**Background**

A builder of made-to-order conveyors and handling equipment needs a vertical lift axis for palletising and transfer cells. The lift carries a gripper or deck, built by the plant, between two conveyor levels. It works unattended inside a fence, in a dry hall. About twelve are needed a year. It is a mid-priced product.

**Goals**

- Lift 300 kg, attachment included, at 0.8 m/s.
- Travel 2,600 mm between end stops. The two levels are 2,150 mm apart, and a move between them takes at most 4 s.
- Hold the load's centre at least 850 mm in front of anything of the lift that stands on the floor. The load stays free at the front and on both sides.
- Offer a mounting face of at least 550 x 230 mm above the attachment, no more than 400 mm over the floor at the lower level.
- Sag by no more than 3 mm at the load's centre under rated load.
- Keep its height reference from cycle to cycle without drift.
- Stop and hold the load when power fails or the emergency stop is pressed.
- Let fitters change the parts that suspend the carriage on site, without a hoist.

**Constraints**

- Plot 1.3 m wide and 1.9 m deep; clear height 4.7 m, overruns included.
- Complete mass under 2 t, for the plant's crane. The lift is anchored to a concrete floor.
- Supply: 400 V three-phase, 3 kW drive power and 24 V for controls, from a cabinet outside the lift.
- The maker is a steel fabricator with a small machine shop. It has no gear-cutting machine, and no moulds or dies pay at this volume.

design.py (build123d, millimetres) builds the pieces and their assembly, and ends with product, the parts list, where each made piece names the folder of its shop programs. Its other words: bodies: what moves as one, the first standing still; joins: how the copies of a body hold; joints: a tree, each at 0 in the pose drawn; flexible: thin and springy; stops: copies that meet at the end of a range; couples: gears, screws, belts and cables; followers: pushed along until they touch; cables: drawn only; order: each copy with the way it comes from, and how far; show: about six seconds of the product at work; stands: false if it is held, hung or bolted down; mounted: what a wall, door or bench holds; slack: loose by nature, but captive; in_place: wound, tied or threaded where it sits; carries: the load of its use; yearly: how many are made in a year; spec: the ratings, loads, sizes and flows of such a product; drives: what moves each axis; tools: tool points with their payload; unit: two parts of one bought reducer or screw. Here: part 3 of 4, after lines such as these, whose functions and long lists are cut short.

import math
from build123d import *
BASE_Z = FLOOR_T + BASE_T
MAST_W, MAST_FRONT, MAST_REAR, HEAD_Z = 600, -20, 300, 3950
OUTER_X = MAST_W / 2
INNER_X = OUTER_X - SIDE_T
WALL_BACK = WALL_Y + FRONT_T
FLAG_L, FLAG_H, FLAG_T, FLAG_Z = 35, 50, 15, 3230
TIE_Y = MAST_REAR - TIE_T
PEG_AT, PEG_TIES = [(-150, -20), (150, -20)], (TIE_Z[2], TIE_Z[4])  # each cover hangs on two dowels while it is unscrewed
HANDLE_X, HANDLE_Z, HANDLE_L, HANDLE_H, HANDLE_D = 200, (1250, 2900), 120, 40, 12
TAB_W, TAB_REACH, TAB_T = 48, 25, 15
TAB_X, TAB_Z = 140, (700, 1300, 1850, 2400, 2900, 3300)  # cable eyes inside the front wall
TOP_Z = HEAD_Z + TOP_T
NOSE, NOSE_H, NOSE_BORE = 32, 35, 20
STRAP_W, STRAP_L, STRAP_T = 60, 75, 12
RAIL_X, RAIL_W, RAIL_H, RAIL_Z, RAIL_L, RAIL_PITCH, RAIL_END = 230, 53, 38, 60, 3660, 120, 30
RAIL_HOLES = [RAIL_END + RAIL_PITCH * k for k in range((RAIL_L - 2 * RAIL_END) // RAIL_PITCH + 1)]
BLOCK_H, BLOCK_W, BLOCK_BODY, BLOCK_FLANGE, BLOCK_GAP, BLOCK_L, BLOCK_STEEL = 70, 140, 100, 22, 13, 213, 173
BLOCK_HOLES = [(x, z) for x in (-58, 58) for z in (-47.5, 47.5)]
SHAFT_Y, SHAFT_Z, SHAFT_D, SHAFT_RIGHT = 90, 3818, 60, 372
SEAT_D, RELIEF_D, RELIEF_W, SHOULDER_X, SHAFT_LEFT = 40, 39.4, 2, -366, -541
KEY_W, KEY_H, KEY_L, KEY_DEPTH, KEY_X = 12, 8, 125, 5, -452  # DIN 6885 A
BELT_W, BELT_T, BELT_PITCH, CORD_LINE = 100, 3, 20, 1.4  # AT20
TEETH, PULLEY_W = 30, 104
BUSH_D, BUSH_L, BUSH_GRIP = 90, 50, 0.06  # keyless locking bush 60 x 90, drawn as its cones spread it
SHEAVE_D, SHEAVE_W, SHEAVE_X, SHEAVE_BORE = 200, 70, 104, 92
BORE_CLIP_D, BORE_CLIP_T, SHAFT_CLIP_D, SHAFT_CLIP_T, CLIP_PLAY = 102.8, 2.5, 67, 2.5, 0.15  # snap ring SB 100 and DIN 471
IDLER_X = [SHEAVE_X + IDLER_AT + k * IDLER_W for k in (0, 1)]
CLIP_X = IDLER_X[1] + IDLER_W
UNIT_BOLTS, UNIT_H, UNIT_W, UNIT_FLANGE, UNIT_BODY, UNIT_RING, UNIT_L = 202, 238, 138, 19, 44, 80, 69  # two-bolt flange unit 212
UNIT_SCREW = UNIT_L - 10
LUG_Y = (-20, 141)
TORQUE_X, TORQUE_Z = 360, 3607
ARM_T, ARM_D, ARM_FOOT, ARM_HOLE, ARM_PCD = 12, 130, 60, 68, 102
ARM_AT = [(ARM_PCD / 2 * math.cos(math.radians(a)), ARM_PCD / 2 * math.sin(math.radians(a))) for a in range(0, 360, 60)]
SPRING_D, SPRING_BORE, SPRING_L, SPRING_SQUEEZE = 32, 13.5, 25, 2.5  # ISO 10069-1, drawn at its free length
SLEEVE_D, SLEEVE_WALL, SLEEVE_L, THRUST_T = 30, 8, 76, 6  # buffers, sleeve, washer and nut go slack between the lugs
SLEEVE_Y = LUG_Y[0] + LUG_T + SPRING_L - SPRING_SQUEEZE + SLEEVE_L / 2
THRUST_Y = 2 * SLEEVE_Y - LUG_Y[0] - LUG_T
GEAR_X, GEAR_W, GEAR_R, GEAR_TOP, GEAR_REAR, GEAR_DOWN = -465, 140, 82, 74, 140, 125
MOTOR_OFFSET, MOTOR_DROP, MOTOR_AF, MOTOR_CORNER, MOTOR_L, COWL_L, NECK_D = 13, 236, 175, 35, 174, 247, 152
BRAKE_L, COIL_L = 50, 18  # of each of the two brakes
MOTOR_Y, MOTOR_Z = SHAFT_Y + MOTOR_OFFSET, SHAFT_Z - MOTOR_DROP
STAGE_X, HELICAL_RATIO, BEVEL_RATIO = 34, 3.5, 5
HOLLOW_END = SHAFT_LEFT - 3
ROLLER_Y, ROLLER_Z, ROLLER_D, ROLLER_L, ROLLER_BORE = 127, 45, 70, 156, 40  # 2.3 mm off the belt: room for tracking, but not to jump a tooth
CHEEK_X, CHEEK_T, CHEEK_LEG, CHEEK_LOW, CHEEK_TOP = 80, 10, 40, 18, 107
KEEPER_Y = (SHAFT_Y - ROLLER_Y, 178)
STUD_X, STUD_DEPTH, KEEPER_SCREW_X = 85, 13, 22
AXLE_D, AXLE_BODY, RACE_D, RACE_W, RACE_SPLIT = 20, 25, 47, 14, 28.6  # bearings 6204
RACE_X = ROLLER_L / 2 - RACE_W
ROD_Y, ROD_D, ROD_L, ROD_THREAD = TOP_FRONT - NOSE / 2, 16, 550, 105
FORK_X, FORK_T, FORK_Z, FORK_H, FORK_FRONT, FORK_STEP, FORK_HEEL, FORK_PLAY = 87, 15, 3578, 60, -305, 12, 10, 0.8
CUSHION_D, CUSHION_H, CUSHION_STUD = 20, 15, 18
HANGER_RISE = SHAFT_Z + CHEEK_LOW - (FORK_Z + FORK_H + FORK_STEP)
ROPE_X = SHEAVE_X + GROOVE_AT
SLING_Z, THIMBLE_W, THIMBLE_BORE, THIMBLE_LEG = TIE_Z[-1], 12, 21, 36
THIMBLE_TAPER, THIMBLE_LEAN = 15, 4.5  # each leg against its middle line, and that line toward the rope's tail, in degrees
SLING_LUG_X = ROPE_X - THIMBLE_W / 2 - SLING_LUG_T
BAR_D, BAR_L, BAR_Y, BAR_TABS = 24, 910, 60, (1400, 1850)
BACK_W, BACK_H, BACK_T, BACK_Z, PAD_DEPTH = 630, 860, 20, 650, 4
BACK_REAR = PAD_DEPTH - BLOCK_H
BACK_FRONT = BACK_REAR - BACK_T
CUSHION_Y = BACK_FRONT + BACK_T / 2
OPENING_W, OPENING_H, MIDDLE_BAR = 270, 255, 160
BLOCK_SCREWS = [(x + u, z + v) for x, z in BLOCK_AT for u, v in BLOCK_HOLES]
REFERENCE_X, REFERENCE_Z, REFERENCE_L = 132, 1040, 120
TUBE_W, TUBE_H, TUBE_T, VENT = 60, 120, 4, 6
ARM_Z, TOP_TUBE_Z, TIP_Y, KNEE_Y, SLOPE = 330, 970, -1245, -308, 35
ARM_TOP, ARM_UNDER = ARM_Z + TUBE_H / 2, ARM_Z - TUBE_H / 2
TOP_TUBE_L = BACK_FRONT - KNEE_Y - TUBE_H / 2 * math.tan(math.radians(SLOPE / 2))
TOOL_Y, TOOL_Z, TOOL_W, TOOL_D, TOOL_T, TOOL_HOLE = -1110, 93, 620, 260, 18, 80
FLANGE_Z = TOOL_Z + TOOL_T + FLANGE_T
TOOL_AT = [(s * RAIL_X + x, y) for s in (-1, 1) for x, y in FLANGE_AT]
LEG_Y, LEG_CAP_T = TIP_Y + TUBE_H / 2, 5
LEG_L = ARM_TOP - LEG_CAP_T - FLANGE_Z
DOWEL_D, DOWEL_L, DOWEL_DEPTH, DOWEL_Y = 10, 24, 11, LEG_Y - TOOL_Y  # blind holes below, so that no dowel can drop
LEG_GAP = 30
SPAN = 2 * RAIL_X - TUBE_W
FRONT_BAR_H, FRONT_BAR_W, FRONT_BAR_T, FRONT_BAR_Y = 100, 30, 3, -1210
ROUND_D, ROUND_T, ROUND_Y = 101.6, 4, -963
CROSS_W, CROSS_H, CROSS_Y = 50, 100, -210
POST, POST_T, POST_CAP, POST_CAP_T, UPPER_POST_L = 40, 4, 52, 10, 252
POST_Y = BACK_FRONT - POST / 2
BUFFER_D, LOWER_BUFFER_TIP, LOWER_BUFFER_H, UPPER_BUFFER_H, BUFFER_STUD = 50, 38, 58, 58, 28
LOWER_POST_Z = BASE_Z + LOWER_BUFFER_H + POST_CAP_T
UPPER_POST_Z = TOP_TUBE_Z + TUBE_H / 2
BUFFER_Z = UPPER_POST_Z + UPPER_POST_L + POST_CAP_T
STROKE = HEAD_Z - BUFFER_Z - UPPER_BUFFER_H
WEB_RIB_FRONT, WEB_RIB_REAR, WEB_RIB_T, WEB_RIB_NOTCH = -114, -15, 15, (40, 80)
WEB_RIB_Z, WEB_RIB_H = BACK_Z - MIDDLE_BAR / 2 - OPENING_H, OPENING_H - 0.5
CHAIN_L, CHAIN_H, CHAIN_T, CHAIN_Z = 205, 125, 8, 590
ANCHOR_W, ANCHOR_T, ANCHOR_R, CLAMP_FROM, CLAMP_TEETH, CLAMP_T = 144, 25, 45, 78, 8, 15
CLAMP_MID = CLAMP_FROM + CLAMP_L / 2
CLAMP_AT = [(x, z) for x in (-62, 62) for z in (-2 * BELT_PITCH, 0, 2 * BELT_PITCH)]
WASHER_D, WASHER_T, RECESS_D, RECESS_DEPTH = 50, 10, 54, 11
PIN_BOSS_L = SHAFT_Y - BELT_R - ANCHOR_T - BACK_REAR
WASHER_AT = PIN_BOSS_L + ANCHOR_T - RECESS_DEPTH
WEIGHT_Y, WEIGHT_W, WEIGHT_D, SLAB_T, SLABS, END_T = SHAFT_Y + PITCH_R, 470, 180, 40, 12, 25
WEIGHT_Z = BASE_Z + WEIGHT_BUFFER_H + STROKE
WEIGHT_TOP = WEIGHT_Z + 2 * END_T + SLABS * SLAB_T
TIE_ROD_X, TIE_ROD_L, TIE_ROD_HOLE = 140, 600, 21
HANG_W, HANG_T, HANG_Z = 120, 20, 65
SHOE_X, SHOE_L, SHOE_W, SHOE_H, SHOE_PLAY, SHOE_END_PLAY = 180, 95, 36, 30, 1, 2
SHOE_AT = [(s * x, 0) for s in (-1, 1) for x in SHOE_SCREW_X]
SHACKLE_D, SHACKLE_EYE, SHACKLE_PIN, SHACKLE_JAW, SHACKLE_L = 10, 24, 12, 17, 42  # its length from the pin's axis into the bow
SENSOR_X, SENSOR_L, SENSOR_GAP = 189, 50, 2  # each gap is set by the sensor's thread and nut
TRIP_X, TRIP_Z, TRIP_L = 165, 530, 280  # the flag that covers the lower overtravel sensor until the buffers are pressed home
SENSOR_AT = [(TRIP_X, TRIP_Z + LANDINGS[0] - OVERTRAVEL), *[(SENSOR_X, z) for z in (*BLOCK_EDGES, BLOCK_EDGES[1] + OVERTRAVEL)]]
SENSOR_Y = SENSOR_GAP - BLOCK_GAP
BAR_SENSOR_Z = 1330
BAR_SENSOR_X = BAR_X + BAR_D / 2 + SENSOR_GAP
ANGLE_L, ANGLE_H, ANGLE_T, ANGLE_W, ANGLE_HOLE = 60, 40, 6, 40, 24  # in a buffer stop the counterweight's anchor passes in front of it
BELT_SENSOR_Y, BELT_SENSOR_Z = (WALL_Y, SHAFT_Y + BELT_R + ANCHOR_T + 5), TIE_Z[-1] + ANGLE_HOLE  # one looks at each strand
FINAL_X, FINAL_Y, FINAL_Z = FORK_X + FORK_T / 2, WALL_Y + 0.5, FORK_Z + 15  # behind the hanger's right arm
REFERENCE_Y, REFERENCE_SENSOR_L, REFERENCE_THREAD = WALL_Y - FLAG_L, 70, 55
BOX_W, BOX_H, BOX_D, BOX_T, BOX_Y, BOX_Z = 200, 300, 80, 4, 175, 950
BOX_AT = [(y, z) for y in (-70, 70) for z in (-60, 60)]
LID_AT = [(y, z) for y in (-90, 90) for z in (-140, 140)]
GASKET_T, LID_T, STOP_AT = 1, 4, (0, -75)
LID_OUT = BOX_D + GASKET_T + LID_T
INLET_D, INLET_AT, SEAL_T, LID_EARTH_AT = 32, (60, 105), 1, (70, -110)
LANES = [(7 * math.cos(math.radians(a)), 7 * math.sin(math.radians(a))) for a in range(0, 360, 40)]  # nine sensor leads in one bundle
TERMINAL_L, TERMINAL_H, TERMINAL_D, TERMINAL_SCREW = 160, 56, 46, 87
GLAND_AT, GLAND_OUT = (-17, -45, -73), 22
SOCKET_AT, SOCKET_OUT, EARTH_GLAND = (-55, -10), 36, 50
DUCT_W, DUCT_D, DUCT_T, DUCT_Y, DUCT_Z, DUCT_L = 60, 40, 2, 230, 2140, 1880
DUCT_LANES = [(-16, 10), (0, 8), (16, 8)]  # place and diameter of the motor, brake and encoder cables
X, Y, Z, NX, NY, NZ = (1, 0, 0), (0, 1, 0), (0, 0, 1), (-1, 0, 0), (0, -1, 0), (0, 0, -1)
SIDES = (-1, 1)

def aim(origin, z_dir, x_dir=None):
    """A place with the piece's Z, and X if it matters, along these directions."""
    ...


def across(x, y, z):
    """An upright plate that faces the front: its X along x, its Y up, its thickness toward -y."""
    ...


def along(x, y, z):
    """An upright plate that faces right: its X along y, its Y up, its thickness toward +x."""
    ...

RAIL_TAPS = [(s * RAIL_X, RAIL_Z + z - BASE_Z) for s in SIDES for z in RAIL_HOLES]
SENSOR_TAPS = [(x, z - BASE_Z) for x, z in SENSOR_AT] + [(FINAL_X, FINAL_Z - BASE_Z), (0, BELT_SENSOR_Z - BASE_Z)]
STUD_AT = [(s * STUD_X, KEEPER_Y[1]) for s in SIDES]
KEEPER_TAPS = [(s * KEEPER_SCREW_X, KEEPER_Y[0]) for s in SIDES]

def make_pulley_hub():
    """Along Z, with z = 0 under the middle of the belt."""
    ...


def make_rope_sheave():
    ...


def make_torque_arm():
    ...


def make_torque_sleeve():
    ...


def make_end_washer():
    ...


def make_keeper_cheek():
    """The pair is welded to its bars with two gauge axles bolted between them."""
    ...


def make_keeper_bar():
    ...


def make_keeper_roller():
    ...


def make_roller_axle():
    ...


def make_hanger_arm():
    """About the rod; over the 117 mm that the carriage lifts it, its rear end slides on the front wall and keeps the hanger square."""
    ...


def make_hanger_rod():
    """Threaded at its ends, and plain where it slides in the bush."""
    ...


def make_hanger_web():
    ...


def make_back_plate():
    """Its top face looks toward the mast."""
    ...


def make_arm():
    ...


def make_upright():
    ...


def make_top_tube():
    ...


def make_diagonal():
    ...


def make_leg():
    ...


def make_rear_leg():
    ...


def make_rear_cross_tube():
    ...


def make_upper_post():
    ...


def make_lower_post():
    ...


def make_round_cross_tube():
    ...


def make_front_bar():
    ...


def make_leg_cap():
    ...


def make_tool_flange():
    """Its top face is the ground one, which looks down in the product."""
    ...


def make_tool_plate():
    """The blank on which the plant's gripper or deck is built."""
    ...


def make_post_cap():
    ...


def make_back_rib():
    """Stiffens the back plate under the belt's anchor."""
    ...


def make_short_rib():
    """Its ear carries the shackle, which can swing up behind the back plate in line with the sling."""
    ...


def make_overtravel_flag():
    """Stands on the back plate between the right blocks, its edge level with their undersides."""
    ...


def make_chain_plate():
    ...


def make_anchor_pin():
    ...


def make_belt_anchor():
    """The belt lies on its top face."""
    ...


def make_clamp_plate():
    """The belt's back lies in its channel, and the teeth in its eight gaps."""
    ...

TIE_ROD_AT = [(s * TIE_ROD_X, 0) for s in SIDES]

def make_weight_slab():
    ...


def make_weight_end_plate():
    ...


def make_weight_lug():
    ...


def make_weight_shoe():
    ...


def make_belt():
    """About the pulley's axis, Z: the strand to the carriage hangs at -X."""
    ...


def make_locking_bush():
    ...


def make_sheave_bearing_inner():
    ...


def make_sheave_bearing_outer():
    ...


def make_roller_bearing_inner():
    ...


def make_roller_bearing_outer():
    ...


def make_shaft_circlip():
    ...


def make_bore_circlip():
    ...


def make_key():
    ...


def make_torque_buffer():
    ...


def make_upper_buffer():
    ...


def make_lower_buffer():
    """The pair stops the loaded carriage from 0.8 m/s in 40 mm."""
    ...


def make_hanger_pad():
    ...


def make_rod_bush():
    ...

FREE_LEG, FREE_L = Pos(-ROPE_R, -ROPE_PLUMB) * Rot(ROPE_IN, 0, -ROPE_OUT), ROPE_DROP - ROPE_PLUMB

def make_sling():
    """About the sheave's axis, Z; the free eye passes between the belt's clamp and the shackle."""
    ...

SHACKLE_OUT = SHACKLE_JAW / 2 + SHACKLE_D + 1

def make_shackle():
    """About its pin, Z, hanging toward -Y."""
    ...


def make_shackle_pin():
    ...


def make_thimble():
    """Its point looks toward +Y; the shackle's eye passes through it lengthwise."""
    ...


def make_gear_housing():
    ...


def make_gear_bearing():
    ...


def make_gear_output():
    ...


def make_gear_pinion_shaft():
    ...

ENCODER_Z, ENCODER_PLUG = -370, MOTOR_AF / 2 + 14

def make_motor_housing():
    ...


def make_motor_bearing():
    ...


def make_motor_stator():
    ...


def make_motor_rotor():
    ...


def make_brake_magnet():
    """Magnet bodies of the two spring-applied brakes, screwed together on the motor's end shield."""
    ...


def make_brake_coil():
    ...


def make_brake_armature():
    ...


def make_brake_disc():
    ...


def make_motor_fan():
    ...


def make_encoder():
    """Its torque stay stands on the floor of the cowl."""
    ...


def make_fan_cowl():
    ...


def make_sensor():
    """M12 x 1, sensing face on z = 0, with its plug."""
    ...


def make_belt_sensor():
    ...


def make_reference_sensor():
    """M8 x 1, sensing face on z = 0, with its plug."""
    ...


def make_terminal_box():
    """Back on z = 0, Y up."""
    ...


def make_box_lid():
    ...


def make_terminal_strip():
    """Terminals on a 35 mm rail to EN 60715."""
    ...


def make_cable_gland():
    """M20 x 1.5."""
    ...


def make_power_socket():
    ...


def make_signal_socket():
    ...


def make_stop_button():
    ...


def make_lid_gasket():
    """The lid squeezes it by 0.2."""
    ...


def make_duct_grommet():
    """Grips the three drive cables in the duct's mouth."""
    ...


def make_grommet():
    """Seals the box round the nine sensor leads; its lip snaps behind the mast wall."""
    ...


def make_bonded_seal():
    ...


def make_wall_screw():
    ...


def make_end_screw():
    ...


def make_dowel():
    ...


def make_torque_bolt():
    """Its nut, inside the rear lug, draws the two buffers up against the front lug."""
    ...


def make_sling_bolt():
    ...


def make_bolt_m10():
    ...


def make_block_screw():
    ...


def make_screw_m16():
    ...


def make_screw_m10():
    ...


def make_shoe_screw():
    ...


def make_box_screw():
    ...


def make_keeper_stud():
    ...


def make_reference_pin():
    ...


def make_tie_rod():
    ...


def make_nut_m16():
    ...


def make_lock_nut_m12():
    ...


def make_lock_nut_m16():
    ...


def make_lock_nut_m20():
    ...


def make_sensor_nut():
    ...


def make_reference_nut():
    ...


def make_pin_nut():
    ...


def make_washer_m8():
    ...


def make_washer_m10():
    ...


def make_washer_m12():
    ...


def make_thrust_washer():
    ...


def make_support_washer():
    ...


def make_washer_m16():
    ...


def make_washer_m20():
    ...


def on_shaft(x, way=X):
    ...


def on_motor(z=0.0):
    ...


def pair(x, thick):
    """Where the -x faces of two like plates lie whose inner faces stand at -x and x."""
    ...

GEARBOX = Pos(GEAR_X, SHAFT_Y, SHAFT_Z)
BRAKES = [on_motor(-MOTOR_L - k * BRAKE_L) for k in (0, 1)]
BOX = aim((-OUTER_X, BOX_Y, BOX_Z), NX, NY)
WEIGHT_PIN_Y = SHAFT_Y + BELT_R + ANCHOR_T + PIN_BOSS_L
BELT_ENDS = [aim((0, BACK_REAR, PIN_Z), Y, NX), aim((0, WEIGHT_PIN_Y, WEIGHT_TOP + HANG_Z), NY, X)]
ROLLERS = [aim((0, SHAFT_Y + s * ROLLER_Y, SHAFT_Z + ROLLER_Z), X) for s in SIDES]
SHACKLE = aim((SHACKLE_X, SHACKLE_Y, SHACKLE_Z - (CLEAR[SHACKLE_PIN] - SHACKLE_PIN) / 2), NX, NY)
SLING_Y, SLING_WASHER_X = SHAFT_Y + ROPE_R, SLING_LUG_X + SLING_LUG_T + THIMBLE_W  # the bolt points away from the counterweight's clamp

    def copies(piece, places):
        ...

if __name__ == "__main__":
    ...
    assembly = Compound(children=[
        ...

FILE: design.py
        on_shaft(0) * make_pulley_hub(),  # Pulley hub-1
        on_shaft(-BUSH_L / 2) * make_locking_bush(),  # Locking bush-1
        on_shaft(0) * make_belt(),  # Belt-1
        on_shaft(SHEAVE_X) * make_rope_sheave(),  # Rope sheave-1
        *copies(make_sheave_bearing_inner(), [on_shaft(x) for x in IDLER_X]),  # Sheave bearing inner
        *copies(make_sheave_bearing_outer(), [on_shaft(x) for x in IDLER_X]),  # Sheave bearing outer
        on_shaft(CLIP_X) * make_shaft_circlip(),  # Shaft circlip-1
        on_shaft(IDLER_X[0] - BORE_CLIP_T) * make_bore_circlip(),  # Bore circlip-1
        Location((KEY_X, SHAFT_Y, SHAFT_Z + SEAT_D / 2 - KEY_DEPTH)) * make_key(),  # Key-1

        GEARBOX * make_gear_housing(),  # Gear housing-1
        GEARBOX * make_gear_output(),  # Gear output-1
        GEARBOX * Pos(STAGE_X, 0, 0) * make_gear_pinion_shaft(),  # Gear pinion shaft-1
        *copies(make_gear_bearing(), [on_shaft(GEAR_X + x) for x in (8 - GEAR_W / 2, GEAR_W / 2 - 16)]),  # Gear bearing
        on_motor() * make_motor_housing(),  # Motor housing-1
        on_motor() * make_motor_stator(),  # Motor stator-1
        on_motor() * make_motor_rotor(),  # Motor rotor-1
        *copies(make_motor_bearing(), [on_motor(z) for z in (-20, 4 - MOTOR_L)]),  # Motor bearing
        on_motor(-MOTOR_L) * make_brake_magnet(),  # Brake magnet-1
        *copies(make_brake_coil(), [brake * Pos(0, 0, -24 - COIL_L) for brake in BRAKES]),  # Brake coil
        *copies(make_brake_armature(), [brake * Pos(0, 0, -23.6) for brake in BRAKES]),  # Brake armature
        *copies(make_brake_disc(), [brake * Pos(0, 0, -12.2) for brake in BRAKES]),  # Brake disc
        on_motor(-320) * make_motor_fan(),  # Motor fan-1
        on_motor(ENCODER_Z) * make_encoder(),  # Encoder-1
        on_motor(-MOTOR_L) * make_fan_cowl(),  # Fan cowl-1
        on_shaft(SHOULDER_X) * make_torque_arm(),  # Torque arm-1
        *copies(make_bolt_m10(), [on_shaft(SHOULDER_X + ARM_T) * Pos(y, z) for y, z in ARM_AT]),  # Bolt M10
        aim((-TORQUE_X, SLEEVE_Y - SLEEVE_L / 2, TORQUE_Z), Y) * make_torque_sleeve(),  # Torque sleeve-1
        *copies(make_torque_buffer(), [aim((-TORQUE_X, SLEEVE_Y + s * (SLEEVE_L - SPRING_SQUEEZE) / 2, TORQUE_Z), (0, s, 0)) for s in SIDES]),  # Torque buffer
        aim((-TORQUE_X, LUG_Y[0], TORQUE_Z), NY) * make_torque_bolt(),  # Torque bolt-1
        aim((-TORQUE_X, THRUST_Y, TORQUE_Z), Y) * make_thrust_washer(),  # Thrust washer-1
        aim((-TORQUE_X, THRUST_Y + THRUST_T, TORQUE_Z), Y) * make_lock_nut_m12(),  # Lock nut M12-1

        *copies(make_keeper_cheek(), [on_shaft(x) for x in pair(CHEEK_X, CHEEK_T)]),  # Keeper cheek
        *copies(make_keeper_bar(), [Pos(0, y, SHAFT_Z + CHEEK_TOP) for y in KEEPER_Y]),  # Keeper bar
        *copies(make_keeper_roller(), ROLLERS),  # Keeper roller
        *copies(make_roller_axle(), ROLLERS),  # Roller axle
        *copies(make_roller_bearing_inner(), [r * Pos(0, 0, x) for r in ROLLERS for x in pair(RACE_X, RACE_W)]),  # Roller bearing inner
        *copies(make_roller_bearing_outer(), [r * Pos(0, 0, x) for r in ROLLERS for x in pair(RACE_X, RACE_W)]),  # Roller bearing outer
        *copies(make_support_washer(), [r * aim((0, 0, s * ROLLER_L / 2), (0, 0, s)) for r in ROLLERS for s in SIDES]),  # Support washer
        *copies(make_bolt_m10(), [r * aim((0, 0, s * (CHEEK_X + CHEEK_T)), (0, 0, s)) for s in SIDES for r in ROLLERS]),  # Bolt M10
        *copies(make_keeper_stud(), [Pos(x, y, HEAD_Z - STUD_DEPTH + 70) for x, y in STUD_AT]),  # Keeper stud
        *copies(make_washer_m12(), [Pos(x, y, TOP_Z) for x, y in STUD_AT]),  # Washer M12
        *copies(make_lock_nut_m12(), [Pos(x, y, TOP_Z + 2.5) for x, y in STUD_AT]),  # Lock nut M12
        *copies(make_washer_m10(), [aim((x, y, SHAFT_Z + CHEEK_TOP), NZ) for x, y in KEEPER_TAPS]),  # Washer M10
        *copies(make_screw_m10(), [aim((x, y, SHAFT_Z + CHEEK_TOP - 2), NZ) for x, y in KEEPER_TAPS]
                + [Pos(0, KEEPER_Y[0], TOP_Z + STRAP_T)]),  # Screw M10

        on_shaft(ROPE_X) * make_sling(),  # Sling-1
        *copies(make_thimble(), [eye * Rot(0, 0, -THIMBLE_LEAN)
                                 for eye in (along(ROPE_X, SLING_Y, SLING_Z), on_shaft(ROPE_X) * FREE_LEG * Pos(0, -FREE_L))]),  # Thimble
        aim((SLING_LUG_X, SLING_Y, SLING_Z), NX) * make_sling_bolt(),  # Sling bolt-1
        aim((SLING_WASHER_X, SLING_Y, SLING_Z), X) * make_washer_m20(),  # Washer M20-1
        aim((SLING_WASHER_X + 3, SLING_Y, SLING_Z), X) * make_lock_nut_m20(),  # Lock nut M20-1
        *copies(make_hanger_arm(), [along(x, ROD_Y, FORK_Z) for x in pair(FORK_X, FORK_T)]),  # Hanger arm
        *copies(make_hanger_pad(), [aim((s * FINAL_X, CUSHION_Y, FORK_Z), NZ) for s in SIDES]),  # Hanger pad
        Location((0, ROD_Y, TOP_Z)) * make_rod_bush(),  # Rod bush-1
        Location((0, ROD_Y, FORK_Z)) * make_hanger_web(),  # Hanger web-1
        Location((0, ROD_Y, FORK_Z - 24 + ROD_L)) * make_hanger_rod(),  # Hanger rod-1
        aim((0, ROD_Y, FORK_Z), NZ) * make_nut_m16(),  # Nut M16-1
        Location((0, ROD_Y, TOP_Z + NOSE_H)) * make_lock_nut_m16(),  # Lock nut M16-5

        aim((0, BACK_FRONT, BACK_Z), Y, NX) * make_back_plate(),  # Back plate-1

        *copies(make_arm(), [across(s * RAIL_X, BACK_FRONT, ARM_Z) for s in SIDES]),  # Arm
        *copies(make_upright(), [Pos(s * RAIL_X, BACK_FRONT - TUBE_H / 2, ARM_TOP) for s in SIDES]),  # Upright
        *copies(make_top_tube(), [across(s * RAIL_X, BACK_FRONT, TOP_TUBE_Z) for s in SIDES]),  # Top tube
        *copies(make_diagonal(), [across(s * RAIL_X, BACK_FRONT - TOP_TUBE_L, TOP_TUBE_Z) * Rot(SLOPE, 0, 0) for s in SIDES]),  # Diagonal
        *copies(make_leg(), [Pos(s * RAIL_X, LEG_Y, FLANGE_Z) for s in SIDES]),  # Leg
        *copies(make_leg_cap(), [Pos(s * RAIL_X, LEG_Y, FLANGE_Z + LEG_L) for s in SIDES]),  # Leg cap
        *copies(make_rear_leg(), [Pos(s * RAIL_X, LEG_Y + TUBE_H + LEG_GAP, FLANGE_Z) for s in SIDES]),  # Rear leg
        *copies(make_tool_flange(), [aim((s * RAIL_X, TOOL_Y, FLANGE_Z), NZ, NX) for s in SIDES]),  # Tool flange
        aim((-SPAN / 2, FRONT_BAR_Y, FLANGE_Z + LEG_L - FRONT_BAR_H / 2), X, Z) * make_front_bar(),  # Front bar-1
        aim((-SPAN / 2, ROUND_Y, ARM_Z), X, Z) * make_round_cross_tube(),  # Round cross tube-1
        aim((-SPAN / 2, CROSS_Y, ARM_Z), X, Z) * make_rear_cross_tube(),  # Rear cross tube-1
        *copies(make_upper_post(), [Pos(s * RAIL_X, POST_Y, UPPER_POST_Z) for s in SIDES]),  # Upper post
        *copies(make_lower_post(), [Pos(s * RAIL_X, POST_Y, LOWER_POST_Z) for s in SIDES]),  # Lower post
        *copies(make_post_cap(), [Pos(s * RAIL_X, POST_Y, z - POST_CAP_T) for z in (BUFFER_Z, LOWER_POST_Z) for s in SIDES]),  # Post cap
        *copies(make_upper_buffer(), [Pos(s * RAIL_X, POST_Y, BUFFER_Z) for s in SIDES]),  # Upper buffer
        *copies(make_lower_buffer(), [aim((s * RAIL_X, POST_Y, BASE_Z + LOWER_BUFFER_H), NZ) for s in SIDES]),  # Lower buffer
        along(-OPENING_W / 2, WEB_RIB_FRONT, WEB_RIB_Z) * make_back_rib(),  # Back rib-1
        along(OPENING_W / 2 - WEB_RIB_T, WEB_RIB_FRONT, WEB_RIB_Z) * make_short_rib(),  # Short rib-1
        along(TRIP_X - WEB_RIB_T / 2, BACK_REAR, TRIP_Z) * make_overtravel_flag(),  # Overtravel flag-1
        SHACKLE * make_shackle(),  # Shackle-1
        SHACKLE * make_shackle_pin(),  # Shackle pin-1
        across(RAIL_X + TUBE_W / 2, BACK_FRONT, CHAIN_Z) * make_chain_plate(),  # Chain plate-1
        Location((0, TOOL_Y, TOOL_Z)) * make_tool_plate(),  # Tool plate-1
        *copies(make_dowel(), [Pos(s * RAIL_X, LEG_Y, FLANGE_Z - DOWEL_L) for s in SIDES]
                + [aim((x, TIE_Y, tie + z), Y) for tie in PEG_TIES for x, z in PEG_AT]),  # Dowel
        *copies(make_block_screw(), [across(x, BACK_FRONT, BACK_Z + z) for x, z in BLOCK_SCREWS]),  # Block screw
        *copies(make_washer_m16(), [Pos(x, TOOL_Y + y, FLANGE_Z) for x, y in TOOL_AT]),  # Washer M16
        *copies(make_screw_m16(), [Pos(x, TOOL_Y + y, FLANGE_Z + 3) for x, y in TOOL_AT]),  # Screw M16
        across(-REFERENCE_X, REFERENCE_Y - SENSOR_GAP - REFERENCE_L, REFERENCE_Z) * make_reference_pin(),  # Reference pin-1
        across(-REFERENCE_X, BACK_FRONT, REFERENCE_Z) * make_pin_nut(),  # Pin nut-1

        *copies(make_anchor_pin(), BELT_ENDS),  # Anchor pin
        *copies(make_belt_anchor(), [end * Pos(0, 0, PIN_BOSS_L) for end in BELT_ENDS]),  # Belt anchor
        *copies(make_clamp_plate(), [end * aim((0, CLAMP_MID, PIN_BOSS_L + ANCHOR_T + CLAMP_T), NZ) for end in BELT_ENDS]),  # Clamp plate
        *copies(make_screw_m10(), [end * aim((x, CLAMP_MID + z, PIN_BOSS_L), NZ) for end in BELT_ENDS for x, z in CLAMP_AT]),  # Screw M10
        *copies(make_end_washer(), [end * Pos(0, 0, WASHER_AT) for end in BELT_ENDS] + [on_shaft(HOLLOW_END, NX)]),  # End washer
        *copies(make_end_screw(), [end * Pos(0, 0, WASHER_AT + WASHER_T) for end in BELT_ENDS] + [on_shaft(HOLLOW_END - WASHER_T, NX)]),  # End screw

        *copies(make_weight_end_plate(), [Pos(0, WEIGHT_Y, z) for z in (WEIGHT_Z, WEIGHT_TOP - END_T)]),  # Weight end plate
        *copies(make_weight_slab(), [Pos(0, WEIGHT_Y, WEIGHT_Z + END_T + k * SLAB_T) for k in range(SLABS)]),  # Weight slab
        across(0, WEIGHT_PIN_Y + HANG_T, WEIGHT_TOP) * make_weight_lug(),  # Weight lug-1
        *copies(make_tie_rod(), [Pos(x, WEIGHT_Y, (WEIGHT_Z + WEIGHT_TOP + TIE_ROD_L) / 2) for x, _ in TIE_ROD_AT]),  # Tie rod
        *copies(make_washer_m20(), [aim((x, WEIGHT_Y, z), way) for z, way in ((WEIGHT_Z, NZ), (WEIGHT_TOP, Z)) for x, _ in TIE_ROD_AT]),  # Washer M20
        *copies(make_lock_nut_m20(), [aim((x, WEIGHT_Y, z), way) for z, way in ((WEIGHT_Z - 3, NZ), (WEIGHT_TOP + 3, Z))
                                      for x, _ in TIE_ROD_AT]),  # Lock nut M20
        *copies(make_weight_shoe(), [aim((s * SHOE_X, WEIGHT_Y, z), Z, (s, 0, 0)) for z in (WEIGHT_Z - SHOE_H, WEIGHT_TOP) for s in SIDES]),  # Weight shoe
        *copies(make_washer_m8(), [aim((x, WEIGHT_Y, z), way) for z, way in ((WEIGHT_Z - SHOE_H, NZ), (WEIGHT_TOP + SHOE_H, Z))
                                   for x, _ in SHOE_AT]),  # Washer M8
        *copies(make_shoe_screw(), [aim((x, WEIGHT_Y, z), way) * Pos(0, 0, SHOE_H + 1.6) for z, way in ((WEIGHT_Z, NZ), (WEIGHT_TOP, Z))
                                    for x, _ in SHOE_AT]),  # Shoe screw

        *copies(make_sensor(), [aim((x, SENSOR_Y, z), Y) for x, z in SENSOR_AT]
                + [aim((FINAL_X, FINAL_Y, FINAL_Z), Y), aim((BAR_SENSOR_X, BAR_Y, BAR_SENSOR_Z), X)]),  # Sensor
        *copies(make_belt_sensor(), [aim((0, y, BELT_SENSOR_Z), Y) for y in BELT_SENSOR_Y]),  # Belt sensor
        *copies(make_sensor_nut(), [aim((x, WALL_BACK, BASE_Z + z), Y) for x, z in SENSOR_TAPS]
                + [aim((0, TIE_Y - ANGLE_L + ANGLE_T, BELT_SENSOR_Z), Y), aim((-INNER_X, BAR_Y, BAR_SENSOR_Z), X)]),  # Sensor nut
        aim((-REFERENCE_X, REFERENCE_Y, FLAG_Z), Y) * make_reference_sensor(),  # Reference sensor-1
        aim((-REFERENCE_X, WALL_BACK, FLAG_Z), Y) * make_reference_nut(),  # Reference nut-1
        BOX * make_terminal_box(),  # Terminal box-1
        *copies(make_bonded_seal(), [BOX * Pos(x, y, BOX_T) for x, y in BOX_AT]),  # Bonded seal
        *copies(make_wall_screw(), [BOX * Pos(x, y, BOX_T + SEAL_T) for x, y in BOX_AT]),  # Wall screw
        BOX * Pos(0, 0, BOX_D) * make_lid_gasket(),  # Lid gasket-1
        BOX * Pos(0, 0, BOX_D + GASKET_T) * make_box_lid(),  # Box lid-1
        BOX * Pos(0, 0, 14) * make_terminal_strip(),  # Terminal strip-1
        *copies(make_box_screw(), [BOX * Pos(s * TERMINAL_SCREW, 0, 16) for s in SIDES] + [BOX * Pos(x, y, LID_OUT) for x, y in LID_AT]),  # Box screw
        *copies(make_cable_gland(), [BOX * aim((x, BOX_H / 2, GLAND_OUT), Y) for x in GLAND_AT]
                + [BOX * aim((EARTH_GLAND, -BOX_H / 2, GLAND_OUT), NY)]),  # Cable gland
        BOX * aim((SOCKET_AT[0], -BOX_H / 2, SOCKET_OUT), NY) * make_power_socket(),  # Power socket-1
        BOX * aim((SOCKET_AT[1], -BOX_H / 2, SOCKET_OUT), NY) * make_signal_socket(),  # Signal socket-1
        BOX * Pos(*STOP_AT, LID_OUT) * make_stop_button(),  # Stop button-1
        BOX * Pos(*INLET_AT, BOX_T) * make_grommet(),  # Grommet-1
        aim((-OUTER_X, DUCT_Y, DUCT_Z + DUCT_L / 2), Z, Y) * make_duct_grommet(),  # Duct grommet-1
    ])


# ======== The product

GREEN, ORANGE, RED, BLACK = "#243c30 paint", "#a8460c paint", "#a3200f paint", "#15120f paint"
GREY, DRIVE_GREY, ZINC = "#3c4040 paint", "#2c3132 paint", "zinc steel"
S355, S235, SHEET, C45 = "structural steel S355", "mild steel S235", "steel DC01", "steel C45"
GEARMOTOR = "helical-bevel gearbox 17.5:1, hollow shaft 40, with motor 400 V 3 kW 6.4 A, two brakes 14 Nm 24 V and multiturn encoder"
ROPE = "wire rope sling 8 mm, coated, with two thimble eyes"
SHACKLE_UNIT = "shackle DIN 82101 B 0.6, 630 kg, with countersunk screw pin"
IDLER = "ball bearing 61914-2RZ, 70 x 100 x 16"
FLANGE_UNIT = "two-bolt flange bearing unit 212, bore 60, sealed"


def made(material, finish, *names):
    return {name: {"folder": name.lower().replace(" ", "_"), "material": material, "finish": finish} for name in names}


def bought(what, finish, material, grams, *threads):
    return {"bought": what, "finish": finish, "material": material, "grams": grams, **({"threads": list(threads)} if threads else {})}


def thread(male, d, pitch, start, way, length):
    return {"male": male, "d": d, "pitch": pitch, "from": list(start), "to": [a + length * b for a, b in zip(start, way)]}


def some(name, first, last=None):
    """Copies first to last, or 1 to first."""
    return [f"{name}-{k}" for k in (range(first, last + 1) if last else range(1, first + 1))]


def put(names, way=None, travel=60):
    step = {"put": [names] if isinstance(names, str) else names}
    return {**step, "from": list(way), "travel": travel} if way else step


def lead_in(names, *moves):
    """A step of several straight moves, from the place outward."""
    return {**put(names), "path": [list(move) for move in moves]}


def group(name, *steps):
    return {"group": name, "steps": list(steps)}


def welds(to, *names):
    return [[name, to, "weld"] for name in names]


def cable(d, finish, *points, body="mast"):
    return {"d": d, "finish": finish, "through": [[body, list(at), list(way)] for at, way in points]}


def in_box(x, y, z):
    """A point given in the terminal box's own coordinates."""
    return -OUTER_X - z, BOX_Y - x, BOX_Z + y


def down_the_duct(k):
    """From the top of the duct through gland k to the terminals."""
    x, y, _ = in_box(GLAND_AT[k], 0, GLAND_OUT)
    return [*[((x, DUCT_Y + DUCT_LANES[k][0], DUCT_Z + s * DUCT_L / 2), NZ) for s in (1, 0, -1)],
            *[((x, y, BOX_Z + z), NZ) for z in (BOX_H / 2 + 26, TERMINAL_H / 2)]]


RUN_Y = WALL_BACK + TAB_REACH
_, INLET_Y, INLET_Z = in_box(*INLET_AT, 0)


def through_the_inlet(k):
    """Sensor lead k, from the mast's left front corner through the grommet to its terminals."""
    u, v = LANES[k]
    return [((u - INNER_X + 26, INLET_Y - 35, INLET_Z + v), Y), ((-INNER_X, INLET_Y + u, INLET_Z + v), NX),
            ((-OUTER_X - 10, INLET_Y + u, INLET_Z + v), NX), ((-OUTER_X - 34 - v, INLET_Y + u, INLET_Z - 26), NZ),
            ((-OUTER_X - 34 - v, INLET_Y + 2 * u, BOX_Z + TERMINAL_H / 2), NZ)]


def along_the_front(k, start):
    """Sensor lead k, from height start through the cable eyes and across the front wall."""
    u, v = LANES[k]
    way = 1 if start < INLET_Z else -1
    levels = [start, *[z for z in TAB_Z[::way] if start * way < z * way < INLET_Z * way], INLET_Z - 60 * way]
    return [*[((TAB_X + v, RUN_Y + u, z), (0, 0, way)) for z in levels], ((TAB_X - 60, RUN_Y + u, INLET_Z + v), NX),
            ((70 - INNER_X, RUN_Y + u, INLET_Z + v), NX), *through_the_inlet(k)]


def position_lead(k):
    (x, z), plug = SENSOR_AT[k], SENSOR_Y + SENSOR_L
    way = 1 if z < INLET_Z else -1
    return cable(4, "yellow plastic", ((x, plug, z), Y), ((x - 6, plug + 22, z + 24 * way), (-0.3, 0, way)), *along_the_front(k, z + 120 * way))


GEARMOTOR_PARTS = ["Gear housing-1", "Gear output-1", "Gear pinion shaft-1", *some("Gear bearing", 2), "Motor housing-1", "Motor stator-1", "Motor rotor-1",
                   *some("Motor bearing", 2), "Brake magnet-1", *some("Brake coil", 2), *some("Brake armature", 2), *some("Brake disc", 2),
                   "Motor fan-1", "Encoder-1", "Fan cowl-1"]
FRAME_PAIRS = ("Arm", "Upright", "Top tube", "Diagonal", "Leg", "Leg cap", "Rear leg", "Tool flange", "Upper post", "Lower post")
FRAME_SINGLES = ("Back plate", "Back rib", "Short rib", "Overtravel flag", "Front bar", "Round cross tube", "Rear cross tube", "Chain plate")
SHAFT_RATIO = 360 / (TEETH * BELT_PITCH)

product = {
    "name": "Single-column belt lift axis",
    "yearly": 12,
    "pieces": {
        **made(S355, GREEN, "Base plate", "Front wall", "Left wall", "Right wall", "Rail strip", "Datum bar", "Top plate", "Top rib", "Hanger nose", "Top strap",
               "Doubler", "Gusset", "Rear tie", "Chain bracket", "Reference flag", "Eye tab", "Sling lug", "Bearing plate", "Torque lug",
               "Kick plate", "Hanger arm", "Hanger web", "Bar sleeve", "Top ledge", "Prop peg", "Prop rack"),
        **made(S235, GREEN, "Weight guide", "Sensor angle"),
        **made(SHEET, GREEN, "Hatch"),
        **made("aluminium 6063-T6", GREEN, "Cable duct"),
        **made("aluminium 5052-H32", GREEN, "Lower cover", "Upper cover"),
        **made(S355, ORANGE, *FRAME_PAIRS, *FRAME_SINGLES, "Post cap", "Anchor pin"),
        **made(S355, RED, "Keeper cheek", "Keeper bar", "Locking bar", "Bar collar", "Prop"),
        **made(S355, BLACK, "Tool plate"),
        **made(S355, "blackened steel", "Belt anchor", "End washer"),
        **made("alloy steel 42CrMo4", "blackened steel", "Clamp plate"),
        **made(S355, DRIVE_GREY, "Torque arm", "Torque sleeve"),
        **made(S355, GREY, "Floor plate", "Weight end plate", "Weight lug"),
        **made(S235, GREY, "Weight slab"),
        **made(C45, "steel", "Head shaft", "Pulley hub", "Keeper roller", "Roller axle"),
        **made(C45, "blackened steel", "Pulley"),
        **made(S235, ZINC, "Pulley flange", "Hanger rod"),
        **made("aluminium 6061-T6", "#5a5c5e anodised aluminium", "Rope sheave"),
        **made("HDPE", "black plastic", "Weight shoe"),  # PE-UHMW

        "Guide rail": bought("profile guide rail size 55, 3660 long", "steel", "steel", 53000),
        "Guide block": bought("recirculating ball guide block size 55, long, flanged", "blackened steel", "steel", 6970,
                              *[thread(False, 14, 2, (x, y, BLOCK_H), NZ, BLOCK_FLANGE) for x, y in BLOCK_HOLES]),
        "Rail cap": bought("rail hole cap C14", "#6c706e plastic", "acetal (POM)", 3),
        "Belt": bought("toothed belt AT20, 100 wide, open-ended, polyurethane with steel cords, 88 kN", "#858a9c plastic", "TPU", 3800),
        "Locking bush": bought("keyless locking bush 60 x 90, 2800 Nm", "steel", "steel", 1100),
        "Flange bearing": bought(FLANGE_UNIT, DRIVE_GREY, "cast iron", 3200),
        "Flange bearing ring": bought(FLANGE_UNIT, "steel", "steel", 1000, thread(False, 10, 1.5, (UNIT_RING / 2, 0, UNIT_SCREW), NX, 10)),
        "Sheave bearing inner": bought(IDLER, "steel", "steel", 160),
        "Sheave bearing outer": bought(IDLER, "steel", "steel", 190),
        "Roller bearing inner": {"bought": "BEARING 6204"},
        "Roller bearing outer": {"bought": "BEARING 6204"},
        "Shaft circlip": {**bought("retaining clip DIN 471 70 x 2.5", "blackened steel", "spring steel", 22), "flexible": True},
        "Bore circlip": {**bought("retaining clip for bores, snap ring SB 100 x 2.5", "blackened steel", "spring steel", 20), "flexible": True},
        "Bar clip": {**bought("spring cotter clip DIN 11024, wire 4, for 20 to 25", ZINC, "spring steel", 14), "flexible": True},
        "Thrust washer": bought("heavy washer DIN 7349 13 x 30 x 6", ZINC, "steel", 27),
        "Rod bush": bought("sintered bronze bush ISO 2795 16 x 20 x 32", "bronze", "sintered bronze", 24),
        "Plate washer": bought("heavy washer DIN 7349 10.5 x 25 x 4", ZINC, "steel", 13),
        "Support washer": bought("support washer DIN 988 S 20 x 28 x 2", "steel", "steel", 5),
        "Key": bought("parallel key DIN 6885 A 12 x 8 x 125", "steel", "steel", 92),
        "Torque buffer": bought("hollow polyurethane buffer ISO 10069-1, 32 x 13.5 x 25, 90 Shore A", "black rubber", "TPU", 20),
        "Upper buffer": bought("parabolic rubber buffer 50 x 58, steel stud M10", "#3a3a3a rubber", "rubber NR", 130, thread(True, 10, 1.5, (0, 0, 0), NZ, BUFFER_STUD)),
        "Lower buffer": bought("conical cellular polyurethane buffer 50 x 58, 200 J over 40 mm, steel stud M10", "#3a3a3a rubber", "TPU", 100,
                               thread(True, 10, 1.5, (0, 0, 0), NZ, BUFFER_STUD)),
        "Hanger pad": bought("rubber buffer 20 x 15, steel stud M6", "black rubber", "rubber NR", 12, thread(True, 6, 1, (0, 0, 0), NZ, CUSHION_STUD)),
        "Weight buffer": bought("lift buffer 125 x 100, steel stud M12", "black rubber", "rubber NR", 1300, thread(True, 12, 1.75, (0, 0, 0), NZ, 18)),
        "Lifting eye": bought("eye bolt DIN 580 M24", ZINC, "steel", 870, thread(True, 24, 3, (0, 0, 0), NZ, 36)),
        "Sling": bought(ROPE, "#c4788c plastic", "steel", 520),
        "Thimble": bought(ROPE, ZINC, "steel", 20),
        "Shackle": bought(SHACKLE_UNIT, ZINC, "steel", 115, thread(False, SHACKLE_PIN, 1.75, (0, 0, -SHACKLE_JAW / 2), NZ, SHACKLE_D + 1)),
        "Shackle pin": bought(SHACKLE_UNIT, ZINC, "steel", 38, thread(True, SHACKLE_PIN, 1.75, (0, 0, -SHACKLE_OUT), Z, SHACKLE_D + 3)),
        "Cover handle": bought("bow handle 120 x 12, threads M6", ZINC, "steel", 160, *[thread(False, 6, 1, (s * HANDLE_L / 2, 0, 0), Z, 18) for s in SIDES]),

        "Gear housing": bought(GEARMOTOR, DRIVE_GREY, "cast iron", 19000,
                               *[thread(False, 10, 1.5, (SHOULDER_X - GEAR_X, y, z), NX, 18) for y, z in ARM_AT]),
        "Gear output": bought(GEARMOTOR, "steel", "steel", 4000),
        "Gear pinion shaft": bought(GEARMOTOR, "steel", "steel", 800),
        "Gear bearing": bought(GEARMOTOR, "steel", "steel", 390),
        "Motor housing": bought(GEARMOTOR, DRIVE_GREY, "aluminium", 5500),
        "Motor stator": bought(GEARMOTOR, "copper", "steel", 11000),
        "Motor rotor": bought(GEARMOTOR, "steel", "steel", 7200),
        "Motor bearing": bought(GEARMOTOR, "steel", "steel", 200),
        "Brake magnet": bought(GEARMOTOR, "blackened steel", "steel", 5600),
        "Brake armature": bought(GEARMOTOR, "steel", "steel", 1050),
        "Brake coil": bought(GEARMOTOR, "copper", "copper", 680),
        "Brake disc": bought(GEARMOTOR, "aluminium", "aluminium", 350),
        "Motor fan": bought(GEARMOTOR, "black plastic", "PA6", 130),
        "Encoder": bought(GEARMOTOR, "aluminium", "aluminium", 400),
        "Fan cowl": bought(GEARMOTOR, DRIVE_GREY, "steel", 2000),

        "Sensor": bought("inductive sensor M12, 24 V 10 mA, range 4 mm, flush, with plug", "black plastic", "brass", 25, thread(True, 12, 1, (0, 0, 0), Z, SENSOR_L - 12)),
        "Belt sensor": bought("optical distance sensor M12, 24 V 20 mA, window taught within 5 to 50 mm, with plug", "black plastic", "brass", 25,
                              thread(True, 12, 1, (0, 0, 0), Z, SENSOR_L - 12)),
        "Reference sensor": bought("inductive sensor M8, 24 V 10 mA, range 3 mm, flush, with plug", "black plastic", "brass", 18,
                                   thread(True, 8, 1, (0, 0, 0), Z, REFERENCE_THREAD)),
        "Terminal box": bought("aluminium enclosure 200 x 300 x 80, IP65", "light grey paint", "aluminium", 1600,
                               *[thread(False, 5, 0.8, (x, y, BOX_D), NZ, 12) for x, y in LID_AT],
                               *[thread(False, 5, 0.8, (s * TERMINAL_SCREW, 0, 14), NZ, 12) for s in SIDES],
                               *[thread(False, 20, 1.5, (x, BOX_H / 2, GLAND_OUT), NY, BOX_T) for x in GLAND_AT],
                               thread(False, 20, 1.5, (EARTH_GLAND, -BOX_H / 2, GLAND_OUT), Y, BOX_T),
                               *[thread(False, 25, 1.5, (x, -BOX_H / 2, SOCKET_OUT), Y, BOX_T) for x in SOCKET_AT]),
        "Box lid": bought("enclosure lid 200 x 300", "light grey paint", "aluminium", 640, thread(False, 22, 1, (*STOP_AT, 0), Z, LID_T)),
        "Terminal strip": bought("terminal block, 24 two-tier ways 2.5 mm2, 500 V 22 A, and two earth terminals 6 mm2, on rail", "grey plastic", "PA6", 420),
        "Cable gland": bought("cable gland M20 x 1.5", "chrome", "brass", 35, thread(True, 20, 1.5, (0, 0, 0), NZ, 6)),
        "Power socket": bought("power connector M23, 8 poles, 630 V 28 A", "chrome", "brass", 70, thread(True, 25, 1.5, (0, 0, 0), NZ, 10)),
        "Signal socket": bought("signal connector M23, 19 poles, 63 V 7 A", "chrome", "brass", 70, thread(True, 25, 1.5, (0, 0, 0), NZ, 10)),
        "Stop button": bought("emergency stop button 22 mm, two break contacts, 24 V 2 A", "red plastic", "PA6", 60, thread(True, 22, 1, (0, 0, 0), NZ, 10)),
        "Lid gasket": bought("enclosure lid gasket 200 x 300", "black rubber", "rubber EPDM", 7),
        "Duct grommet": bought("split cable entry grommet, three ways", "black rubber", "rubber EPDM", 45),
        "Earth lug": bought("ring cable lug DIN 46234 M8, 6 mm2", "tin", "copper", 4),
        "Earth lock washer": bought("toothed lock washer DIN 6798 M8", ZINC, "spring steel", 1),
        "Grommet": bought("sealing grommet 32, nine ways of 4 mm", "black rubber", "rubber EPDM", 18),
        "Bonded seal": bought("bonded sealing washer M8, 14 x 1", "black rubber", "rubber NBR", 1),

        "Reference pin": {"bought": f"ROD M16x{REFERENCE_L}", "finish": "blackened steel"},
        "Pin nut": {"bought": "ISO4035 M16", "finish": "blackened steel"},
        "Block screw": {"bought": "ISO4762 M14x35", "finish": ZINC},
        "Screw M16": {"bought": "ISO4762 M16x35", "finish": ZINC},
        "Screw M10": {"bought": "ISO4762 M10x40", "finish": ZINC},
        **{name: {"bought": size} for name, size in {
            "Levelling screw": "ISO4017 M24x90", "Earth screw": "ISO4017 M8x10", "Plate screw": "ISO4017 M10x35", "Bearing bolt": "ISO4017 M16x60",
            "Torque bolt": "ISO4017 M12x180", "Sling bolt": "ISO4017 M20x60", "Bolt M10": "ISO4017 M10x25", "Rail screw": "ISO4762 M14x40",
            "Wall screw": "ISO7380 M8x16", "Shoe screw": "ISO4762 M8x45", "Screw M6": "ISO4762 M6x16", "Reference nut": "ISO4035 M8x1",
            "Box screw": "ISO4762 M5x12", "Cover screw": "ISO7380 M8x12", "End screw": "ISO10642 M12x30", "Set screw": "ISO4026 M10x10",
            "Dowel": f"ISO2338 {DOWEL_D}x{DOWEL_L}", "Draw stud": "ROD M10x70", "Keeper stud": "ROD M12x70",
            "Tie rod": f"ROD M20x{TIE_ROD_L}", "Nut M16": "ISO4032 M16", "Nut M24": "ISO4032 M24", "Lock nut M10": "ISO7040 M10", "Lock nut M12": "ISO7040 M12",
            "Lock nut M16": "ISO7040 M16", "Lock nut M20": "ISO7040 M20", "Sensor nut": "ISO4035 M12x1", "Washer M8": "ISO7089 M8",
            "Washer M10": "ISO7089 M10", "Washer M12": "ISO7089 M12", "Washer M16": "ISO7089 M16", "Washer M20": "ISO7089 M20"}.items()},
    },
    "bodies": {
        "mast": ["Base plate-1"],
        "carriage": [*[f"{name}-1" for name in FRAME_SINGLES], *[copy for name in FRAME_PAIRS for copy in some(name, 2)],
                     *some("Post cap", 4), *some("Upper buffer", 2), *some("Lower buffer", 2), "Tool plate-1", *some("Dowel", 2),
                     *some("Guide block", 4), *some("Block screw", 16), *some("Washer M16", 8), *some("Screw M16", 8),
                     "Reference pin-1", "Pin nut-1",
                     "Anchor pin-1", "Belt anchor-1", "Clamp plate-1", *some("Screw M10", 4, 9), "End washer-1", "End screw-1"],
        "counterweight": [*some("Weight end plate", 2), *some("Weight slab", SLABS), "Weight lug-1", *some("Tie rod", 2), *some("Washer M20", 2, 5),
                          *some("Lock nut M20", 2, 5), *some("Weight shoe", 4), *some("Washer M8", 8), *some("Shoe screw", 8),
                          "Anchor pin-2", "Belt anchor-2", "Clamp plate-2", *some("Screw M10", 10, 15), "End washer-2", "End screw-2"],
        "head shaft": ["Head shaft-1", "Pulley-1", "Locking bush-1", "Key-1", "Gear output-1", "End washer-3", "End screw-3",
                       *some("Flange bearing ring", 2), *some("Set screw", 2), *some("Sheave bearing inner", 2), "Shaft circlip-1",
                       "Pulley hub-1", *some("Pulley flange", 2), *some("Screw M6", 9, 16)],
        "shackle": ["Shackle-1", "Shackle pin-1"],
        "pinion shaft": ["Gear pinion shaft-1"],
        "rotor": ["Motor rotor-1", *some("Brake disc", 2), "Motor fan-1"],
        "sheave": ["Rope sheave-1", *some("Sheave bearing outer", 2), "Bore circlip-1"],
        "front roller": ["Keeper roller-1", *some("Roller bearing outer", 2)],
        "rear roller": ["Keeper roller-2", *some("Roller bearing outer", 3, 4)],
        "hanger": ["Hanger web-1", *some("Hanger arm", 2), *some("Hanger pad", 2), "Hanger rod-1", "Nut M16-1", "Lock nut M16-5"],
    },
    # All welds are MAG. Rail strips, datum bars and weight guides are stitch-welded, so that they don't bow.
    "joins": [
        *welds("Front wall-1", "Left wall-1", "Right wall-1", *some("Rail strip", 2), "Reference flag-1", *some("Eye tab", 3, 8), "Sling lug-1"),
        *welds("Rail strip-1", "Datum bar-1"), *welds("Rail strip-2", "Datum bar-2"),
        *welds("Left wall-1", "Weight guide-1", "Doubler-1", *some("Rear tie", 5), *some("Eye tab", 2), *some("Bar sleeve", 2)),
        *welds("Right wall-1", "Weight guide-2", "Doubler-2", *some("Rear tie", 5), "Chain bracket-1"),
        *welds("Base plate-1", "Front wall-1", "Left wall-1", "Right wall-1", *some("Doubler", 2), *some("Gusset", 4), *some("Prop peg", 2)),
        *welds("Kick plate-1", "Base plate-1", "Rear tie-1", "Prop rack-1"),
        *welds("Doubler-1", *some("Gusset", 2)), *welds("Doubler-2", *some("Gusset", 3, 4)),
        *welds("Top plate-1", "Front wall-1", "Left wall-1", "Right wall-1", "Top rib-1", "Top strap-1", *some("Top ledge", 2)),
        *welds("Top rib-1", "Hanger nose-1", "Top strap-1"),
        *welds("Rear tie-5", "Sling lug-1", "Sensor angle-1"),
        *welds("Bearing plate-1", *some("Torque lug", 2)), *welds("Bearing plate-2", *some("Torque lug", 3, 4)),
        *welds("Keeper bar-1", *some("Keeper cheek", 2)), *welds("Keeper bar-2", *some("Keeper cheek", 2)),
        *welds("Torque arm-1", "Torque sleeve-1"), *welds("Hanger web-1", *some("Hanger arm", 2)), *welds("Locking bar-1", "Bar collar-1"),
        *welds("Weight lug-1", "Weight end plate-2", "Anchor pin-2"),
        *welds("Back plate-1", "Anchor pin-1", "Chain plate-1", "Back rib-1", "Short rib-1", "Overtravel flag-1"),
        *[join for k in (1, 2) for join in (
            *welds("Back plate-1", f"Arm-{k}", f"Upright-{k}", f"Top tube-{k}"),
            *welds(f"Arm-{k}", f"Upright-{k}", f"Diagonal-{k}", f"Leg-{k}", f"Rear leg-{k}", f"Lower post-{k}", "Round cross tube-1", "Rear cross tube-1"),
            *welds(f"Top tube-{k}", f"Upright-{k}", f"Diagonal-{k}", f"Upper post-{k}"),
            *welds(f"Leg-{k}", f"Leg cap-{k}", f"Tool flange-{k}", "Front bar-1"),
            *welds(f"Leg cap-{k}", f"Diagonal-{k}"), *welds(f"Rear leg-{k}", f"Tool flange-{k}"),
            *welds(f"Upper post-{k}", f"Post cap-{k}"), *welds(f"Lower post-{k}", f"Post cap-{k + 2}"),
            [f"Dowel-{k}", f"Tool flange-{k}", "press"],
            [f"Sheave bearing outer-{k}", "Rope sheave-1", "press"])],  # the inner rings slide on, between shoulder and circlip
        *[[f"Dowel-{k}", f"Rear tie-{3 if k < 5 else 5}", "press"] for k in range(3, 7)],
        ["Pulley hub-1", "Pulley-1", "press"], ["Rod bush-1", "Hanger nose-1", "press"],
        ["Bar clip-1", "Locking bar-1", "clamp"],
        *[[f"Roller bearing outer-{k}", f"Keeper roller-{(k + 1) // 2}", "press"] for k in range(1, 5)],
        *[[f"Rail cap-{k + 1}", f"Guide rail-{k // len(RAIL_HOLES) + 1}", "press"] for k in range(len(RAIL_TAPS))],
        ["Locking bush-1", "Head shaft-1", "press"], ["Locking bush-1", "Pulley-1", "press"],  # it slides on and is spread by its screws
        ["Grommet-1", "Left wall-1", "snap"], ["Duct grommet-1", "Cable duct-1", "press"],
        ["Bar collar-1", "Eye tab-2", "rests"],
        *[[f"Prop-{k}", "Base plate-1", "rests"] for k in (1, 2)],
        ["Base plate-1", "Floor plate-1", "rests"],  # four M24 anchors, set on site, hold both plates down
    ],
    "joints": [
        {"name": "lift", "type": "slide", "on": "mast", "moves": "carriage", "at": [0, -RAIL_H, BACK_Z], "axis": Z, "range": [0, STROKE]},
        {"name": "counterweight", "type": "slide", "on": "mast", "moves": "counterweight", "at": [0, WEIGHT_Y, WEIGHT_TOP], "axis": NZ, "range": [0, STROKE]},
        {"name": "head shaft", "type": "hinge", "on": "mast", "moves": "head shaft", "at": [0, SHAFT_Y, SHAFT_Z], "axis": NX},
        {"name": "pinion shaft", "type": "hinge", "on": "mast", "moves": "pinion shaft", "at": [GEAR_X + STAGE_X, SHAFT_Y, SHAFT_Z - 110], "axis": Z},
        {"name": "rotor", "type": "hinge", "on": "mast", "moves": "rotor", "at": [GEAR_X, MOTOR_Y, MOTOR_Z - MOTOR_L / 2], "axis": Z},
        # The sling holds the sheave still while the hub turns in it.
        {"name": "sheave", "type": "hinge", "on": "head shaft", "moves": "sheave", "at": [IDLER_X[1], SHAFT_Y, SHAFT_Z], "axis": X},
        *[{"name": name, "type": "hinge", "on": "mast", "moves": name, "at": list(place.position), "axis": X}
          for name, place in zip(("front roller", "rear roller"), ROLLERS)],
        {"name": "shackle", "type": "hinge", "on": "carriage", "moves": "shackle", "at": list(SHACKLE.position), "axis": X, "slack": True},
        {"name": "hanger", "type": "slide", "on": "mast", "moves": "hanger", "at": [0, ROD_Y, TOP_Z], "axis": Z, "range": [0, HANGER_RISE]},
    ],

    "stops": [
        {"joint": "lift", "at": 0, "between": ["Lower buffer-1", "Base plate-1"]},
        {"joint": "lift", "at": STROKE, "between": ["Upper buffer-1", "Top plate-1"]},
        {"joint": "counterweight", "at": STROKE, "between": ["Weight end plate-1", "Weight buffer-1"]},
        {"joint": "hanger", "at": 0, "between": ["Lock nut M16-5", "Hanger nose-1"]},
        {"joint": "hanger", "at": HANGER_RISE, "between": ["Hanger arm-1", "Keeper cheek-1"]},
    ],
    # From lift 2,483 the back plate lifts the hanger by its pads; 20 mm on, its sensor opens the mains contactor.
    "followers": [{"joint": "hanger", "between": ["Hanger pad-1", "Back plate-1"], "toward": -1}],
    "couples": [
        # The open belt runs from the carriage's clamp over the pulley to the counterweight's: 30 teeth of 20 mm, 600 mm a turn.
        {"follows": "head shaft", "drive": "lift", "ratio": SHAFT_RATIO, "between": ["Pulley-1", "Clamp plate-1"], "belt": "Belt-1"},
        {"follows": "counterweight", "drive": "head shaft", "ratio": 1 / SHAFT_RATIO, "between": ["Clamp plate-2", "Pulley-1"], "belt": "Belt-1"},
        {"follows": "pinion shaft", "drive": "head shaft", "ratio": -BEVEL_RATIO, "between": ["Gear pinion shaft-1", "Gear output-1"], "unit": True},
        {"follows": "rotor", "drive": "pinion shaft", "ratio": -HELICAL_RATIO, "between": ["Motor rotor-1", "Gear pinion shaft-1"], "unit": True},
    ],
    # 19.7 Nm x 17.5 x 0.95 on a pitch radius of 95.5 mm; the inverter gives 150 % for starting.
    "drives": [{"joint": "lift", "by": ["Motor stator-1", "Motor rotor-1"], "rated": 3370, "peak": 5060, "speed": 800, "brake": True}],
    "tools": [{"on": "Tool plate-1", "at": [0, TOOL_Y, TOOL_Z], "payload_kg": 300}],
    "carries": [{"on": ["Tool plate-1"], "newtons": 2950}],
